**Background**

Jewellers and hobby beaders need small flat-nose pliers to hold findings, bend wire sharply, flatten crimps and close jump rings. They work one-handed for hours, so the pliers must open by themselves. A hand-tool forge will make 200,000 a year.

**Goals**

- Smooth, flat jaws, free for at least 23 mm. Each tip is at most 2 mm deep and at least 3 mm wide.
- The tips meet first and hold 0.1 mm foil.
- The fingers press 20 to 25 mm from the rear end of the grips. A 50 N squeeze there gives at least 80 N at the tips.
- A 100 N squeeze there, with work anywhere in the jaws, bends nothing permanently.
- When the hand relaxes, or lets go suddenly, the tips come to rest 9 to 14 mm apart. Shutting the empty jaws takes at most 4 N.
- Life: 100,000 closings.

**Constraints**

- At most 140 mm long when shut, to fit a tool roll, and at most 70 g.
- Span over the grips: at most 85 mm at rest, at least 45 mm shut.
- Jaws of at least 40 HRC, to resist dents from steel wire.
- Nothing stands proud on either side of the head, where work slides past.
- Soft grips in the range's colours: matt black with the look of foam, and a glossy red accent.
- Dry indoor bench, skin contact, occasional light oil. No electrical rating.
- Works cost at most 3 euros.
- The maker has no dip-coating line, and cannot mould foamed plastic in walls under 3 mm.

The designer's answer:

## What the hand and the wire ask for

The tips need 80 N from 50 N, a ratio of 1.6 before spring and friction losses. The hardest case for the pivot is thick wire at the heel of the jaws; for the handles it is the full 100 N squeeze. Those two cases size the steel. The return springs are sized by travel and life, since they need only open the jaws.

## Design decisions

**1. Jaws of 34 mm on handles of 91 mm.** The joint plate takes 7.5 mm ahead of the pivot, which leaves 26.5 mm of free jaw. The grips end 90.8 mm behind the pivot, so the fingers press 66 to 71 mm behind it. The worst ratio is 66 / 34 = 1.94. Total length is 125 mm.

**2. A lap joint, with both halves from one forging.** In a box joint, one half passes through a slot in the other. That would split the 7 mm head into three layers of about 2.3 mm, need two different forgings, and need the slot closed round its partner. A lap gives each half a 3.5 mm plate. One blank, turned over, serves both sides; only the pivot holes and the cuts for the stop pin differ. This choice serves the cost limit most. Each plate has a radius of 7.3 mm and turns in a 7.5 mm recess, leaving a 0.2 mm seam.

**3. Halves in C45, hardened to about 45 HRC.** The weakest part of the shank is the neck, 12.5 mm behind the pivot. It is 4.5 mm deep and 6.3 mm thick with bevelled outer edges, a section modulus of about 15.7 mm³. At 100 N the stress is 100 × (71 − 12.5) / 15.7 = 373 MPa, and this steel yields above 1,000 MPa. The tips are 1.6 mm deep and 4 mm wide. They carry 100 × 71 / 34 = 209 N, which bends the slender front of the jaw with less than 200 MPa at its worst section, some 5 mm behind the tip.

**4. Jaw faces that fall back 0.1°.** Parallel faces with any grinding error could touch at the heel and leave the tips open. With this relief the tips meet first, and the heel keeps a gap of about 0.09 mm. The jaws stop the stroke: the bare shanks stay 2.8 mm apart and the red collars just under 1 mm, so no squeeze is lost between the handles.

**5. A shouldered rivet, fast in one half.** A screw would need a thread and a lock in a 3.5 mm plate, and its slot would break the smooth head. A plain rivet would clamp both halves as its tail is formed, so the forming force would set the friction. Here a 5.95 mm journal turns in a 6 mm bore, and its shoulder seats on the other half round a 4 mm tail. The shoulder has 15 mm² to take the forming load. Both heads are 90° cones ground flush.

With wire 7.5 mm ahead of the pivot, the jaw force is 100 × 71 / 7.5 = 947 N and the rivet carries about 1,050 N. The tail is its weakest section: 1,050 / 12.6 mm² = 83 MPa in shear, modest for C10C heading steel.

**6. Two leaf springs that meet between the handles.** Each leaf is spring steel, 0.5 × 4 mm, with 26.5 mm free to bend. Its tip moves about 4 mm as the jaws shut. One leaf of the same length working alone would take about 8 mm, a strain of 3 × 0.5 × 8 / (2 × 26.5²) = 0.85%, or some 1,750 MPa: too much for a long life. A short leaf rooted at the mouth of the grip fares worse. With only the 9.5 mm blade bending 4 mm, the strain is over 3%.

So each leaf is rooted deep inside its grip. Once its tip is bent about 3.9 mm from the free shape, its knee lands on a rest 1.9 mm below the seat, which holds the root to about 0.4% strain. The tongue of one leaf lies in the notch of the other, so they cannot slip apart sideways. Free leaves are bent 5° further than they sit, so they still press at rest.

**7. Joint friction as part of the return.** The leaves push until their torque falls to the drag of the joint. The drag is set at 10 to 18 N mm: above the roughly 7.5 N mm of a hanging handle, below what the leaves give when shut. By estimate the jaws rest at 18.5 to 20.5°.

When the shut grips are let fly, the leaves throw the jaws past that rest, and the shoulders round the plates would stop them only at 75°. Enough drag to prevent it would also keep the leaves from opening the jaws far enough. A stop pin inside the lap therefore ends the opening at 21°, with the tips 2 × 34 × sin 10.5° = 12.4 mm apart. Jaws that rebound are pushed out again to at least 18.5°, or 10.9 mm. The last degree adds about 1.2 mm to the 74.5 mm that the grips span at 20°, so they stay within 76 mm. The tips would reach 14 mm only at 23.8°, which leaves 0.25 mm at the pin for errors.

The pin is fast in the lower half, 5.2 mm from the pivot, and reaches 1.5 mm into a blind groove in the upper one. Handles pulled apart with 100 N load it with 100 × 71 / 5.2 = 1,365 N. At 2 mm thick it then sees 435 MPa in shear and, loaded halfway along its reach, about 1,300 MPa in bending, which spring wire of 1,900 MPa strength bears; a 1.5 mm pin would see about 3,100 MPa. The pivot rivet carries about 1,265 N in that case, or 101 MPa in the shear of its tail.

The stop pin's hole is 0.012 mm smaller than the pin, which holds it by press fit. The rim, 1.1 mm at its thinnest, is then stretched to about 770 MPa; at 0.02 mm it would see about 1,290 MPa, more than this steel is sure to bear.

**8. Thin steel handles inside soft sleeves.** Steel filling the grips would weigh about 86 mm² × 65 mm × 0.00785 g/mm³ = 44 g a side, over the mass limit before the head is counted. The steel is therefore a tapering bar, and the sleeve gives the hand its 10 mm thickness.

**9. Two moulded layers of TPU.** Dipping is not available. A 3 mm foam wall would cross the centre line at the front of the cushion, where the liner's inner side is only about 1.8 mm from it, and the grips would meet before the jaws. The cushion is therefore solid soft TPU, mostly 1 to 1.5 mm thick, with a foam-like grain from its mould. The red liner beneath shows as a 4 mm collar. Behind the leaf's root its bore is 0.2 mm a side smaller than the handle, so it grips by stretch, and dimples catch on the heads of the leaf's rivet.

## How each piece is made

- **Halves:** preformed and drop forged, with a flat parting at mid thickness and 7° draft on the handle. The head's sides are coined. Lap, outline, leaf seat, rest and the upper half's stop groove are milled, and all holes drilled before hardening. Lap, gripping face and running bore are then ground, and the stop pin's hole is honed to 0.012 mm under the pin.
- **Pivot rivet:** cold headed from wire, with no undercut; its tail carries the metal for the second head.
- **Stop pin:** cut 4.9 mm long from hard spring wire, centreless ground to 2 mm within 0.002 mm, and chamfered at both ends. Wire as drawn varies by more than the press fit allows.
- **Leaves:** pierced, notched and bent in a progressive die, then stress relieved, nickel plated and baked. The knee's 4 mm inside radius is eight thicknesses.
- **Liner:** moulded on a steel core held at both ends, then blown off. The core's pilot leaves a 1.5 mm vent.
- **Cushion:** moulded over the liner on a loose core.
- **Bought:** two solid rivets, 1.4 × 7 mm, set to a 5 mm grip. A spot weld could crack the hardened handle.

## Joint first, stop pin last

1. Lay the hardened halves lap on lap and insert the pivot rivet.
2. Spin its tail into the small countersink while the joint is still loose.
3. Press the large cone home and work the joint with oil until the drag is right.
4. Grind the head's sides, tapers and tips as one, then polish and oil.
5. Open the jaws wide and rivet a leaf to each handle.
6. Warm the two-layer sleeves and push them on over the leaves.
7. Lay the upper half's side of the head on a flat anvil and press the stop pin into the lower half, to 0.1 mm below its side. It goes in last because leaves and grips need the jaws wide open.
8. Check the shut tips against a light, and try the return, also by letting the grips fly from shut.

## Check against the brief

| Target | Verdict |
| --- | --- |
| Free jaw, tip size | Met: 26.5 mm; 1.6 mm deep, 4 mm wide, 3.4 mm at the chamfered end |
| Tips meet first, hold foil | Met in geometry; grip on foil to be tested |
| 80 N at the tips | Met: 97 N at the worst finger position, about 89 N if spring and drag take 4 N |
| 100 N squeeze | To be tested: the neck at 373 MPa and the pivot rivet at 83 MPa in shear have margin, but the edge of the leaf-rivet hole is estimated at 540 MPa, and bending of the pivot rivet in the lap is not worked out, which must be done before release |
| Rest opening | 10.9 to 12.4 mm by estimate, whether the hand follows or the shut grips are let fly; to be tested |
| Shutting force | Not shown: about 2.4 N by estimate for leaves that bend freely, but they stiffen once their knees lie on the rests, which may bring it to about 4 N. To be worked out, with a deeper rest if it comes out higher, and tested |
| 100,000 closings | To be tested, also with the grips let fly against the stop pin |
| Length, mass | Met: 125 mm, about 60 g |
| Grip span | Met: 51 mm shut, about 74 mm at rest when the hand follows, and at most about 76 mm at the stop pin when the shut grips are let fly |
| Hardness | 45 HRC specified; to be tested |
| Flush head | Met: both rivet heads ground with the halves, the stop pin sunk 0.1 mm |
| Grips and colours | Met: soft TPU, matt black with a red collar |
| Dry bench, skin, light oil | Not shown: TPU stands light oil and the bare steel is kept oiled, but the TPU grade and the nickel on the leaves still need proof for skin contact |
| Maker's limits | Met: no dipping, no foamed plastic |
| 3 euros | Not costed, and open until forging, grinding and running in are priced at 200,000 a year; the shared forging, shared sleeve and single pivot rivet serve it |

Known trade-offs:

- Let fly from shut, the leaves throw the jaws against the stop pin. The force of that blow is not worked out, and the pin's life under it is to be tested. This stays open: the pin and the thin rim round it must first be checked against that force.
- The stop groove is blind, so the pin cannot be driven out again. Once it is in, the jaws no longer open wide enough to change a leaf or a sleeve.
- The drag window is narrow and depends on running in each joint.
- A solid cushion yields less than real foam.
- The leaf's pocket is an open crevice, acceptable only at a dry bench.
- The liner's slender core may bend about 0.1 mm under one-sided moulding pressure.
- Preforming, coining, running in and grinding the riveted pair are still unproven for this part.

design.py (build123d, millimetres) builds the pieces and their assembly, and ends with product, the parts list, where each made piece names the folder of its shop programs. Its other words: bodies: what moves as one, the first standing still; joins: how the copies of a body hold; joints: a tree, each at 0 in the pose drawn; holds_by: the pair that keeps a setting, or hand, or load; flexible: thin and springy; stops: copies that meet at the end of a range; followers: pushed along until they touch; order: each copy with the way it comes from, and how far; show: about six seconds of the product at work; stands: false if it is held, hung or bolted down; set: formed after fitting; bends: pressed aside as the other moves; limbs: a latch, tab or flap that bends as part of its piece; yearly: how many are made in a year; spec: the ratings, loads, sizes and flows of such a product.

FILE: design.py
"""Flat-nose jewelry pliers with a lap joint, two leaf springs and two-layer grips."""
from functools import cache
from math import radians, sqrt, tan

from build123d import *


# Halves and grips are drawn shut: pivot at the origin, jaw along +y, handle on the +x side.
OPENING = 20  # angle at which the springs hold the jaws
WIDEST = 75  # until the stop pin is in, the jaws open this far: the lap's shoulders lie flat on the other half's flanks
SQUEEZE = 100  # the rated load, in newtons at the grips

# Head and shank
HEAD_WIDTH = 12.6
HEAD_THICK = 7
JAW_LENGTH = 34
TIP_DEPTH = 1.6
TIP_WIDTH, TAPER_ANGLE = 4, 4  # the gripping face narrows toward the tip
JAW_RELIEF = 0.1  # degrees by which the gripping face falls back from the tip, so that the tips meet first
BACK_ANGLE, BACK_RADIUS = 14, 30
EDGE_BREAK = 0.3
RECESS_RADIUS, SEAM = 7.5, 0.2
SHANK_FLAT = 1.4  # inner face of the shank, from the centre line
CROTCH_RADIUS = 1  # the cutter's corner between plate and shank
NECK_Y = -11
BEVEL_WIDTH, BEVEL_HEIGHT = 1.5, 1.2
FORGE_DRAFT = 7

# Pivot
JOURNAL_BORE, TAIL_BORE = 6, 4  # the rivet's shoulder seats on the lower half
PIVOT_PLAY = 0.05  # on the journal's diameter
PIVOT_DRAG = [10, 18]  # N mm once run in with oil: it carries a hanging handle, and yields to the leaves
PIVOT_HEAD_DIA, SINK_DIA = 8.7, 8.8
TAIL_SINK_DIA, SINK_ANGLE = 6, 90  # the second head is small, so that it spins over under a light load

# Stop pin: fast in the lower half, it runs in a blind groove of the upper one
STOP_OPENING = 21  # the pin ends the opening here when the grips are let fly
STOP_DIA, STOP_LENGTH, STOP_CHAMFER = 2, 4.9, 0.2
STOP_PRESS = 0.012  # the pin's hole is this much smaller; its thin rim bears little more
STOP_RADIUS, STOP_REACH = 5.2, 1.5  # from the pivot, and into the groove
GROOVE_WIDTH, GROOVE_DEPTH = 2.4, 1.7  # one straight cut, wide enough for the pin's arc

# Leaf springs
LEAF_THICK = 0.5
LEAF_WIDTH = 4
CROSSING = 18.7  # the leaves meet this far behind the pivot
BLADE_ANGLE, BLADE_LENGTH = 43, 9.5  # the blade begins inside the grip
ARM_LENGTH, TAIL_LENGTH = 17, 6  # the arm flexes with the blade, the tail lies on the seat
LEAF_BEND, LEAF_RADIUS = 16, 4  # the knee between arm and blade
LEAF_PRELOAD = 5  # a free leaf is bent this many degrees further than it sits
LEAF_SWING = 9  # seen from its root, a leaf's tip gives about this many degrees as the jaws shut
PRONG_LENGTH, TONGUE_LENGTH, LEAF_CHAMFER = 1.5, 1.1, 0.5
NOTCH_WIDTH, NOTCH_RADIUS = 2, 0.25
TONGUE_WIDTH, TONGUE_RADIUS = 1.2, 0.5  # the round end leads the tongue into the notch
PAD_LENGTH, PAD_DEPTH, PAD_RADIUS = 25, 3, 1  # forged inside the handle, under tail and arm
REST_GAP, STEP_RADIUS = 1.9, 3  # the knee gives this far, then lies on the pad, which spares the root
RIVET_DIA, RIVET_GRIP = 1.4, 5  # a solid rivet 1.4 x 7, set through handle and leaf
RIVET_HOLE, RIVET_FLAT = 1.5, 3
POCKET_DEPTH, POCKET_DRAFT = 4.5, 1

# Grips: soft two-layer sleeves, moulded on a steel core and pushed on after the leaves instead of dipped
GRIP_THICK, LINER_THICK = 10, 8
GRIP_ROUNDING = 0.44  # corner radius as a share of a section's smaller side
GRIP_STRETCH = 0.2  # behind the leaf's root the sleeve's bore is this much smaller than the handle, a side
VENT_DIA = 1.5  # left by the core's pilot; it lets the air out as the sleeve goes on

# Sections along the handle: y, inner x, outer x, thickness.
BAR_ROWS = [
    (-6, -0.5, 7.2, 8.8), (-8, -0.5, 6.8, 7.9), (-10, -0.5, 6, 7), (-12.5, -0.5, 5.9, 6.3),
    (-15, 0.1, 6.6, 6), (-18, 1.7, 7.9, 5.8), (-22, 3.8, 9.5, 5.6),
    (-27, 6.4, 11.7, 5.6), (-34, 9.6, 14.7, 5.6), (-44, 13.6, 18.5, 5.5),
    (-55, 17.1, 21.7, 5), (-66, 18.7, 22.9, 4.7), (-76, 17.8, 21.8, 4.4),
    (-82, 16.5, 20.1, 3.9), (-85, 15.9, 18.9, 3.2), (-86, 16.3, 17.9, 2),
]
LINER_ROWS = [
    (-21.7, 3, 10, 6.7), (-22.4, 1.5, 10.8, 7.6), (-23.5, 0.4, 11.3, 7.9), (-24.7, 0.9, 11.8, LINER_THICK),
    (-26.2, 2.2, 12.4, LINER_THICK), (-29, 3.8, 13.6, LINER_THICK), (-33, 5.8, 15.3, LINER_THICK),
    (-40, 9.1, 18.1, LINER_THICK), (-48, 12.6, 21.1, LINER_THICK), (-56, 15.7, 23.4, 7.9),
    (-64, 17.3, 24.3, 7.7), (-72, 17, 23.9, 7.4), (-79, 15.7, 22.5, 7.1), (-84, 14.4, 20.8, 6.5),
    (-87, 14.5, 19.5, 5.2), (-88.2, 15.4, 18.6, 3.2),
]
FOAM_ROWS = [
    (-25.7, 1.5, 12.6, 8.8), (-26.8, 1.9, 13.4, 9.5), (-29, 3, 14.5, 9.9),
    (-33, 4.8, 16.3, GRIP_THICK), (-40, 8, 19.2, GRIP_THICK), (-48, 11.2, 22.2, GRIP_THICK),
    (-56, 14.2, 24.6, GRIP_THICK), (-64, 16.2, 25.5, GRIP_THICK), (-72, 15.9, 25.1, GRIP_THICK),
    (-79, 14.6, 23.6, 9.7), (-84, 13.2, 22, 9), (-87, 13.1, 20.7, 7.6), (-89.7, 14.7, 19, 4.4),
    (-90.8, 15.8, 18.2, 2.4),
]

TOP, FLANK = HEAD_THICK / 2, HEAD_WIDTH / 2
PLATE_RADIUS = RECESS_RADIUS - SEAM
BACK_KNEE = JAW_LENGTH - (FLANK - TIP_DEPTH) / tan(radians(BACK_ANGLE))
TAPER_START = JAW_LENGTH - (TOP - TIP_WIDTH / 2) / tan(radians(TAPER_ANGLE))
HEEL_X = -JAW_LENGTH * tan(radians(JAW_RELIEF))
REST_START = sqrt(REST_GAP * (2 * STEP_RADIUS - REST_GAP))  # the step's curve leaves the seat at the leaf's root
REST_END = ARM_LENGTH + BLADE_LENGTH
LEAF_SETBACK = LEAF_THICK * tan(radians(2 * BLADE_ANGLE + OPENING - 90))  # shoulders and notch bear on the other leaf

# On a leaf, from its root: the crossing and the rivet. On a half: the leaf's root and the grip's vent.
LEAF_TIP = Pos(ARM_LENGTH, 0, LEAF_THICK) * Rot(Y=-LEAF_BEND) * Pos(X=BLADE_LENGTH)
LEAF_RIVET = Pos(-TAIL_LENGTH / 2, 0, LEAF_THICK)
SEAT = (Rot(Z=-OPENING / 2) * Pos(Y=-CROSSING) * Rot(Z=90 + BLADE_ANGLE + OPENING / 2) * Rot(X=-90)
        * LEAF_TIP.inverse())
VENT = Pos(sum(FOAM_ROWS[-1][1:3]) / 2, FOAM_ROWS[-1][0]) * Rot(X=-90)
# The stop pin on the lower half. With the jaws fully open, it lies at the same place on the upper one.
STOP = Rot(Z=-STOP_OPENING / 2) * Pos(Y=-STOP_RADIUS)


@cache
def forged_bar(undersize=0):
    """Shank and handle as forged: a bevelled bar, drafted from mid thickness. Undersize, it is the sleeve's bore."""
    with BuildPart() as bar:
        for y, inner, outer, thick in BAR_ROWS:
            if y < SEAT.position.Y:
                inner, outer, thick = inner + undersize, outer - undersize, thick - 2 * undersize
            half_width, side = (outer - inner) / 2, thick / 2 - min(BEVEL_HEIGHT, thick / 4)
            bevel = [(half_width - side * tan(radians(FORGE_DRAFT)), side),
                     (half_width - min(BEVEL_WIDTH, half_width / 2), thick / 2)]
            flank = [(x, -z) for x, z in bevel[::-1]] + [(half_width, 0)] + bevel
            with BuildSketch(Plane.XZ.offset(-y)), Locations((inner + half_width, 0)):
                Polygon(*flank, *[(-x, -z) for x, z in flank])
        loft()
    return bar.part


def handle():
    """The bar with a pad, stepped from the leaf's seat down to its rest, and a rivet hole with its flat"""
    with BuildPart() as part:
        add(forged_bar())
        with BuildSketch(SEAT), Locations((-TAIL_LENGTH, 0)):
            RectangleRounded(PAD_LENGTH, LEAF_WIDTH, PAD_RADIUS, align=(Align.MIN, Align.CENTER))
        extrude(amount=-PAD_DEPTH)
        with BuildSketch(SEAT * Rot(X=90)):
            with Locations(((REST_START + REST_END) / 2, STEP_RADIUS - REST_GAP)):
                SlotCenterToCenter(REST_END - REST_START, 2 * STEP_RADIUS)
            with Locations((LEAF_RIVET.position.X, LEAF_THICK - RIVET_GRIP - STEP_RADIUS)):
                SlotCenterToCenter(RIVET_FLAT, 2 * STEP_RADIUS)
        extrude(amount=LEAF_WIDTH, both=True, mode=Mode.SUBTRACT)
        with Locations(SEAT * LEAF_RIVET):
            Hole(RIVET_HOLE / 2)
    return part.part


def head_outline():
    with BuildSketch() as outline:
        Circle(PLATE_RADIUS)
        Rectangle(HEAD_WIDTH, 2 * RECESS_RADIUS, mode=Mode.INTERSECT)
        Polygon((HEEL_X, 0), (0, JAW_LENGTH), (-TIP_DEPTH, JAW_LENGTH), (-FLANK, BACK_KNEE), (-FLANK, 0), align=None)
        fillet(outline.vertices().sort_by_distance((-FLANK, BACK_KNEE, 0))[0], BACK_RADIUS)
        with Locations((SHANK_FLAT, 0)):
            Rectangle(FLANK - SHANK_FLAT, FLANK, align=(Align.MIN, Align.MAX))
    return outline.sketch


def head():
    """Jaw and joint plate, before the lap is cut."""
    with BuildPart() as part:
        add(head_outline())
        extrude(amount=TOP)
        split(bisect_by=Plane(Pos(0, TAPER_START, TOP) * Rot(X=-TAPER_ANGLE)), keep=Keep.BOTTOM)
        upper_edges = part.edges().filter_by_position(Axis.Z, TIP_WIDTH / 2, HEAD_THICK)
        back = upper_edges.filter_by(lambda e: e.center().X < -FLANK / 2 - EDGE_BREAK and e.center().Y > 0)
        chamfer([*back, upper_edges.sort_by(Axis.Y)[-1]], EDGE_BREAK)
        mirror(about=Plane.XY)
    return part.part


def plier_half(bore, sink):
    """Both halves come from one forging; the pivot's bore and countersink differ, and later the cuts for the stop pin."""
    with BuildPart() as half:
        add(handle())
        # The shank is cut flush with the head on all four sides.
        for face in (Plane.XY.offset(-TOP), Plane.YX.offset(-TOP), Plane.YZ.offset(SHANK_FLAT)):
            split(bisect_by=face)
        with Locations((HEAD_WIDTH, 0)):
            Box(HEAD_WIDTH, -2 * NECK_Y, 2 * HEAD_THICK, mode=Mode.SUBTRACT)
        add(head())
        fillet(half.edges().filter_by(Axis.Z).sort_by_distance((SHANK_FLAT, -PLATE_RADIUS, 0))[0], CROTCH_RADIUS)
        # The lap, in which the other half's plate turns; its shoulders end in stop faces along that half's flanks.
        with BuildSketch():
            Circle(RECESS_RADIUS)
            with Locations((SHANK_FLAT, 0)):
                Rectangle(HEAD_WIDTH, HEAD_WIDTH, align=Align.MAX)
            Rectangle(HEAD_WIDTH, 2 * HEAD_WIDTH, rotation=-WIDEST)
        extrude(amount=-HEAD_THICK, mode=Mode.SUBTRACT)
        with Locations((0, 0, TOP)):
            CounterSinkHole(bore / 2, sink / 2, counter_sink_angle=SINK_ANGLE)
    return half.part


def make_upper_half():
    """The stop groove ends the opening, but leaves the pin free when the jaws are shut."""
    with BuildPart() as half:
        add(plier_half(JOURNAL_BORE, SINK_DIA))
        with BuildSketch(), Locations(((GROOVE_WIDTH - STOP_DIA) / 2, STOP.position.Y)):
            SlotCenterToCenter(-2 * STOP.position.X, GROOVE_WIDTH)
        extrude(amount=GROOVE_DEPTH, mode=Mode.SUBTRACT)
    return half.part


def make_lower_half():
    with BuildPart() as half:
        add(plier_half(TAIL_BORE, TAIL_SINK_DIA))
        with Locations(STOP):
            Hole((STOP_DIA - STOP_PRESS) / 2)
    return half.part


def make_stop_pin():
    """Drawn from the lap's plane: one end reaches into the groove, the other lies just below the head's side."""
    with BuildPart() as pin:
        with Locations((0, 0, -STOP_REACH)):
            Cylinder(STOP_DIA / 2, STOP_LENGTH, align=(Align.CENTER, Align.CENTER, Align.MIN))
        chamfer(pin.edges().filter_by(GeomType.CIRCLE), STOP_CHAMFER)
    return pin.part


def sink_z(radius, sink=SINK_DIA):
    """Height of a countersink of the pivot at a radius."""
    return TOP - (sink / 2 - radius) / tan(radians(SINK_ANGLE / 2))


def make_pivot_rivet():
    """Shoulder rivet as set and ground flush: fast in the lower half, its cone seated on the upper one, which turns."""
    rim, journal, tail = PIVOT_HEAD_DIA / 2, (JOURNAL_BORE - PIVOT_PLAY) / 2, TAIL_BORE / 2
    with BuildPart() as rivet:
        with BuildSketch(Plane.XZ):
            Polygon((0, -TOP), (TAIL_SINK_DIA / 2, -TOP), (tail, -sink_z(tail, TAIL_SINK_DIA)), (tail, 0), (journal, 0),
                    (journal, sink_z(journal)), (rim, sink_z(rim)), (rim, TOP), (0, TOP), align=None)
        revolve(axis=Axis.Z)
    return rivet.part


def make_leaf_rivet():
    """Round-head solid rivet as set"""
    rim, crown = 1.75 * RIVET_DIA / 2, 0.6 * RIVET_DIA
    with BuildPart() as rivet:
        with BuildSketch(Plane.XZ):
            with BuildLine():
                Polyline((0, crown), (0, -RIVET_GRIP / 2), (RIVET_DIA / 2, -RIVET_GRIP / 2), (RIVET_DIA / 2, 0), (rim, 0))
                TangentArc((0, crown), (rim, 0), tangent=(1, 0))
            make_face()
        revolve(axis=Axis.Z)
        mirror(about=Plane.XY.offset(-RIVET_GRIP / 2))
    return rivet.part


def leaf_side(start, past, depth):
    """Side view of a band under a leaf's face, from x = start to `past` beyond the crossing."""
    tip = (LEAF_TIP * Pos(X=past)).position
    with BuildSketch() as side:
        with BuildLine():
            FilletPolyline((start, LEAF_THICK), (ARM_LENGTH, LEAF_THICK), (tip.X, tip.Z), radius=LEAF_RADIUS)
            offset(amount=depth, side=Side.RIGHT)
        make_face()
    return side.sketch


def leaf(past, cut_places, cut_width, lead_in):
    """A bent strip, cut away beyond the crossing so that the two leaves interlock."""
    with BuildPart() as spring:
        with BuildSketch(Plane.XZ):
            add(leaf_side(-TAIL_LENGTH, past, LEAF_THICK))
        extrude(amount=LEAF_WIDTH / 2, both=True)
        with BuildSketch(LEAF_TIP), Locations(*[(-LEAF_SETBACK, y) for y in cut_places]):
            RectangleRounded(2 * past, cut_width, NOTCH_RADIUS, align=(Align.MIN, Align.CENTER))
        extrude(amount=1, both=True, mode=Mode.SUBTRACT)
        across = spring.edges().filter_by(lambda e: abs(e.length - LEAF_THICK) < 0.001)
        corners = across.filter_by(lambda e: abs(e.center().X - ARM_LENGTH) > LEAF_RADIUS).group_by(Axis.Y)
        chamfer(corners[0] + corners[-1], LEAF_CHAMFER)
        tips = spring.edges().filter_by(Plane(LEAF_TIP).location.z_axis).group_by(Axis.X)[-1]
        fillet(tips.sort_by_distance(LEAF_TIP.position)[:2], lead_in)
        with Locations(LEAF_RIVET):
            Hole(RIVET_HOLE / 2)
    return spring.part


def make_fork_leaf():
    return leaf(PRONG_LENGTH, [0], NOTCH_WIDTH, NOTCH_RADIUS)


def make_tongue_leaf():
    return leaf(TONGUE_LENGTH, [-LEAF_WIDTH / 2, LEAF_WIDTH / 2], LEAF_WIDTH - TONGUE_WIDTH, TONGUE_RADIUS)


def leaf_pocket():
    """Room in the liner: it hugs the leaf's tail, and widens to let the arm bend toward its handle"""
    edge = LEAF_WIDTH / 2
    mouth = edge + (TAIL_LENGTH + REST_END) * tan(radians(POCKET_DRAFT))
    with BuildPart() as pocket:
        with BuildSketch(Plane.XZ):
            add(leaf_side(-TAIL_LENGTH, 0, POCKET_DEPTH))
        extrude(amount=LEAF_WIDTH, both=True)
        with BuildSketch():
            Polygon((-TAIL_LENGTH, -edge), (REST_END, -mouth), (REST_END, mouth), (-TAIL_LENGTH, edge), align=None)
        extrude(amount=2 * POCKET_DEPTH, both=True, mode=Mode.INTERSECT)
    return SEAT * pocket.part


@cache
def grip_bore():
    """The sleeve's hollow: handle, leaf pocket, dimples that catch on the leaf's rivet, and vent"""
    with BuildPart() as bore:
        for room in (forged_bar(GRIP_STRETCH), leaf_pocket(), SEAT * LEAF_RIVET * make_leaf_rivet()):
            add(room)
        with Locations(VENT):
            Cylinder(VENT_DIA / 2, BAR_ROWS[-2][0] - VENT.position.Y, align=(Align.CENTER, Align.CENTER, Align.MIN))
    return bore.part


def grip_body(rows):
    with BuildPart() as body:
        for y, inner, outer, thick in rows:
            with BuildSketch(Plane.XZ.offset(-y)), Locations(((inner + outer) / 2, 0)):
                RectangleRounded(outer - inner, thick, GRIP_ROUNDING * min(outer - inner, thick))
        loft()
    return body.part


def make_grip_liner():
    with BuildPart() as liner:
        add(grip_body(LINER_ROWS))
        add(grip_bore(), mode=Mode.SUBTRACT)
    return liner.part


def make_foam_grip():
    with BuildPart() as grip:
        add(grip_body(FOAM_ROWS))
        for room in (grip_body(LINER_ROWS), grip_bore()):
            add(room, mode=Mode.SUBTRACT)
    return grip.part


PIVOT = Pos(Z=GRIP_THICK / 2)
UPPER = PIVOT * Rot(Z=OPENING / 2)
LOWER = PIVOT * Rot(Z=-OPENING / 2) * Rot(Y=180)
SWING = [-OPENING, STOP_OPENING - OPENING]
LEAF_BOX = [[0, -LEAF_WIDTH, -1], [ARM_LENGTH + BLADE_LENGTH + 2 * PRONG_LENGTH, LEAF_WIDTH, LEAF_WIDTH]]


def leaf_steps(spring, rivet, place):
    inward = Plane(place * SEAT).z_dir
    return [{"put": [spring], "from": inward, "travel": 5}, {"put": [rivet], "from": inward, "travel": 8}]


def grip_steps(half, number):
    """The warm sleeve bends round the handle's bow as it is pushed on, and stretches over the leaf's rivet."""
    liner, cushion = f"Grip liner-{number}", f"Foam grip-{number}"
    # The cushion is moulded on its liner, not slid on
    return [{"group": f"grip {number}", "steps": [{"put": [liner]}, {"put": [cushion], "from": [0, -1, 0], "travel": 70}]},
            {"put": [f"@grip {number}"], "from": [0, -1, 0], "travel": 70}]


if __name__ == "__main__":
    leaf_rivet, grip_liner, foam_grip = make_leaf_rivet(), make_grip_liner(), make_foam_grip()
    assembly = Compound(children=[
        LOWER * make_lower_half(),  # Lower half-1
        UPPER * make_upper_half(),  # Upper half-1
        PIVOT * make_pivot_rivet(),  # Pivot rivet-1
        LOWER * STOP * make_stop_pin(),  # Stop pin-1
        LOWER * SEAT * make_fork_leaf(),  # Fork leaf-1
        UPPER * SEAT * make_tongue_leaf(),  # Tongue leaf-1
        LOWER * SEAT * LEAF_RIVET * leaf_rivet,  # Leaf rivet-1
        UPPER * SEAT * LEAF_RIVET * leaf_rivet,  # Leaf rivet-2
        LOWER * grip_liner,  # Grip liner-1
        UPPER * grip_liner,  # Grip liner-2
        LOWER * foam_grip,  # Foam grip-1
        UPPER * foam_grip,  # Foam grip-2
    ])

product = {
    "name": "Flat-nose jewelry pliers",
    "yearly": 200000,
    "pieces": {
        "Lower half": {"folder": "lower_half", "material": "steel C45", "finish": "polished steel"},
        "Upper half": {"folder": "upper_half", "material": "steel C45", "finish": "polished steel"},
        "Pivot rivet": {"folder": "pivot_rivet", "material": "cold-heading steel C10C", "finish": "polished steel", "set": True},
        "Stop pin": {"folder": "stop_pin", "material": "spring steel", "finish": "polished steel"},
        "Fork leaf": {"folder": "fork_leaf", "material": "spring steel", "finish": "nickel", "flexible": True},
        "Tongue leaf": {"folder": "tongue_leaf", "material": "spring steel", "finish": "nickel", "flexible": True},
        "Leaf rivet": {"bought": f"RIVET {RIVET_DIA}x{RIVET_GRIP}"},  # named by its grip, but sold 7 long
        "Grip liner": {"folder": "grip_liner", "material": "TPU", "finish": "#a81c2c plastic"},
        # The cushion is solid, and takes the look of foam from the grain of its mould
        "Foam grip": {"folder": "foam_grip", "material": "TPU", "finish": "black foam"},
    },
    "bodies": {"lower": ["Lower half-1", "Pivot rivet-1", "Stop pin-1", "Fork leaf-1", "Leaf rivet-1", "Grip liner-1",
                         "Foam grip-1"],
               "upper": ["Upper half-1", "Tongue leaf-1", "Leaf rivet-2", "Grip liner-2", "Foam grip-2"]},
    "joins": [["Pivot rivet-1", "Lower half-1", "stake"], ["Stop pin-1", "Lower half-1", "press"],
              ["Grip liner-1", "Lower half-1", "press"], ["Grip liner-2", "Upper half-1", "press"],
              ["Foam grip-1", "Grip liner-1", "overmould"], ["Foam grip-2", "Grip liner-2", "overmould"]],

    # The leaves press from shut to just past 0, where the rivet's drag holds the jaws.
    "joints": [{"name": "jaws", "type": "hinge", "on": "lower", "moves": "upper", "at": PIVOT.position,
                "axis": [0, 0, 1], "range": SWING, "holds_by": ["Pivot rivet-1", "Upper half-1"]}],
    # Tip meets tip at one end; at the other, the end of the groove meets the stop pin.
    "stops": [{"joint": "jaws", "at": SWING[0], "between": ["Upper half-1", "Lower half-1"]},
              {"joint": "jaws", "at": SWING[1], "between": ["Upper half-1", "Stop pin-1"]}],
    # The leaves press on each other's tips. Each curves along arm and blade instead of turning about its root,
    # and springs out by its preload once they part
    "limbs": [{"name": "fork", "of": "Fork leaf-1", "box": LEAF_BOX, "at": (LOWER * SEAT).position,
               "axis": [0, 0, 1], "range": [0, LEAF_SWING]},
              {"name": "tongue", "of": "Tongue leaf-1", "box": LEAF_BOX, "at": (UPPER * SEAT).position,
               "axis": [0, 0, -1], "range": [0, LEAF_SWING]}],
    "followers": [{"joint": "fork", "between": ["fork", "tongue"], "toward": -1},
                  {"joint": "tongue", "between": ["tongue", "fork"], "toward": -1}],
    # Near the end of the stroke each knee lands on its half, and the leaf bends on over it.
    "bends": [["fork", "Lower half-1"], ["tongue", "Upper half-1"]],
    # The bare halves are riveted first; the head is then eased, ground and polished as one, before leaves and grips go on.
    # These need the jaws wide open, so the stop pin is pressed in last.
    "order": [{"put": ["Lower half-1"]},
              {"put": ["Upper half-1"], "from": [0, 0, 1], "travel": 15},
              {"put": ["Pivot rivet-1"], "from": [0, 0, 1], "travel": 15},
              *leaf_steps("Fork leaf-1", "Leaf rivet-1", LOWER), *leaf_steps("Tongue leaf-1", "Leaf rivet-2", UPPER),
              *grip_steps("Lower half-1", 1), *grip_steps("Upper half-1", 2),
              {"put": ["Stop pin-1"], "from": [0, 0, -1], "travel": 15}],
    "show": [{"move": {"jaws": -OPENING}, "seconds": 2}, {"move": {"jaws": 0}, "seconds": 1.2},
             {"move": {"jaws": -OPENING}, "seconds": 1.6}, {"move": {"jaws": 0}, "seconds": 1.2}],
    "stands": False,
    "spec": {"size": [120, 76, None], "grams": 60, "loads": [{"joint": "jaws", "newtons": SQUEEZE}]},
}
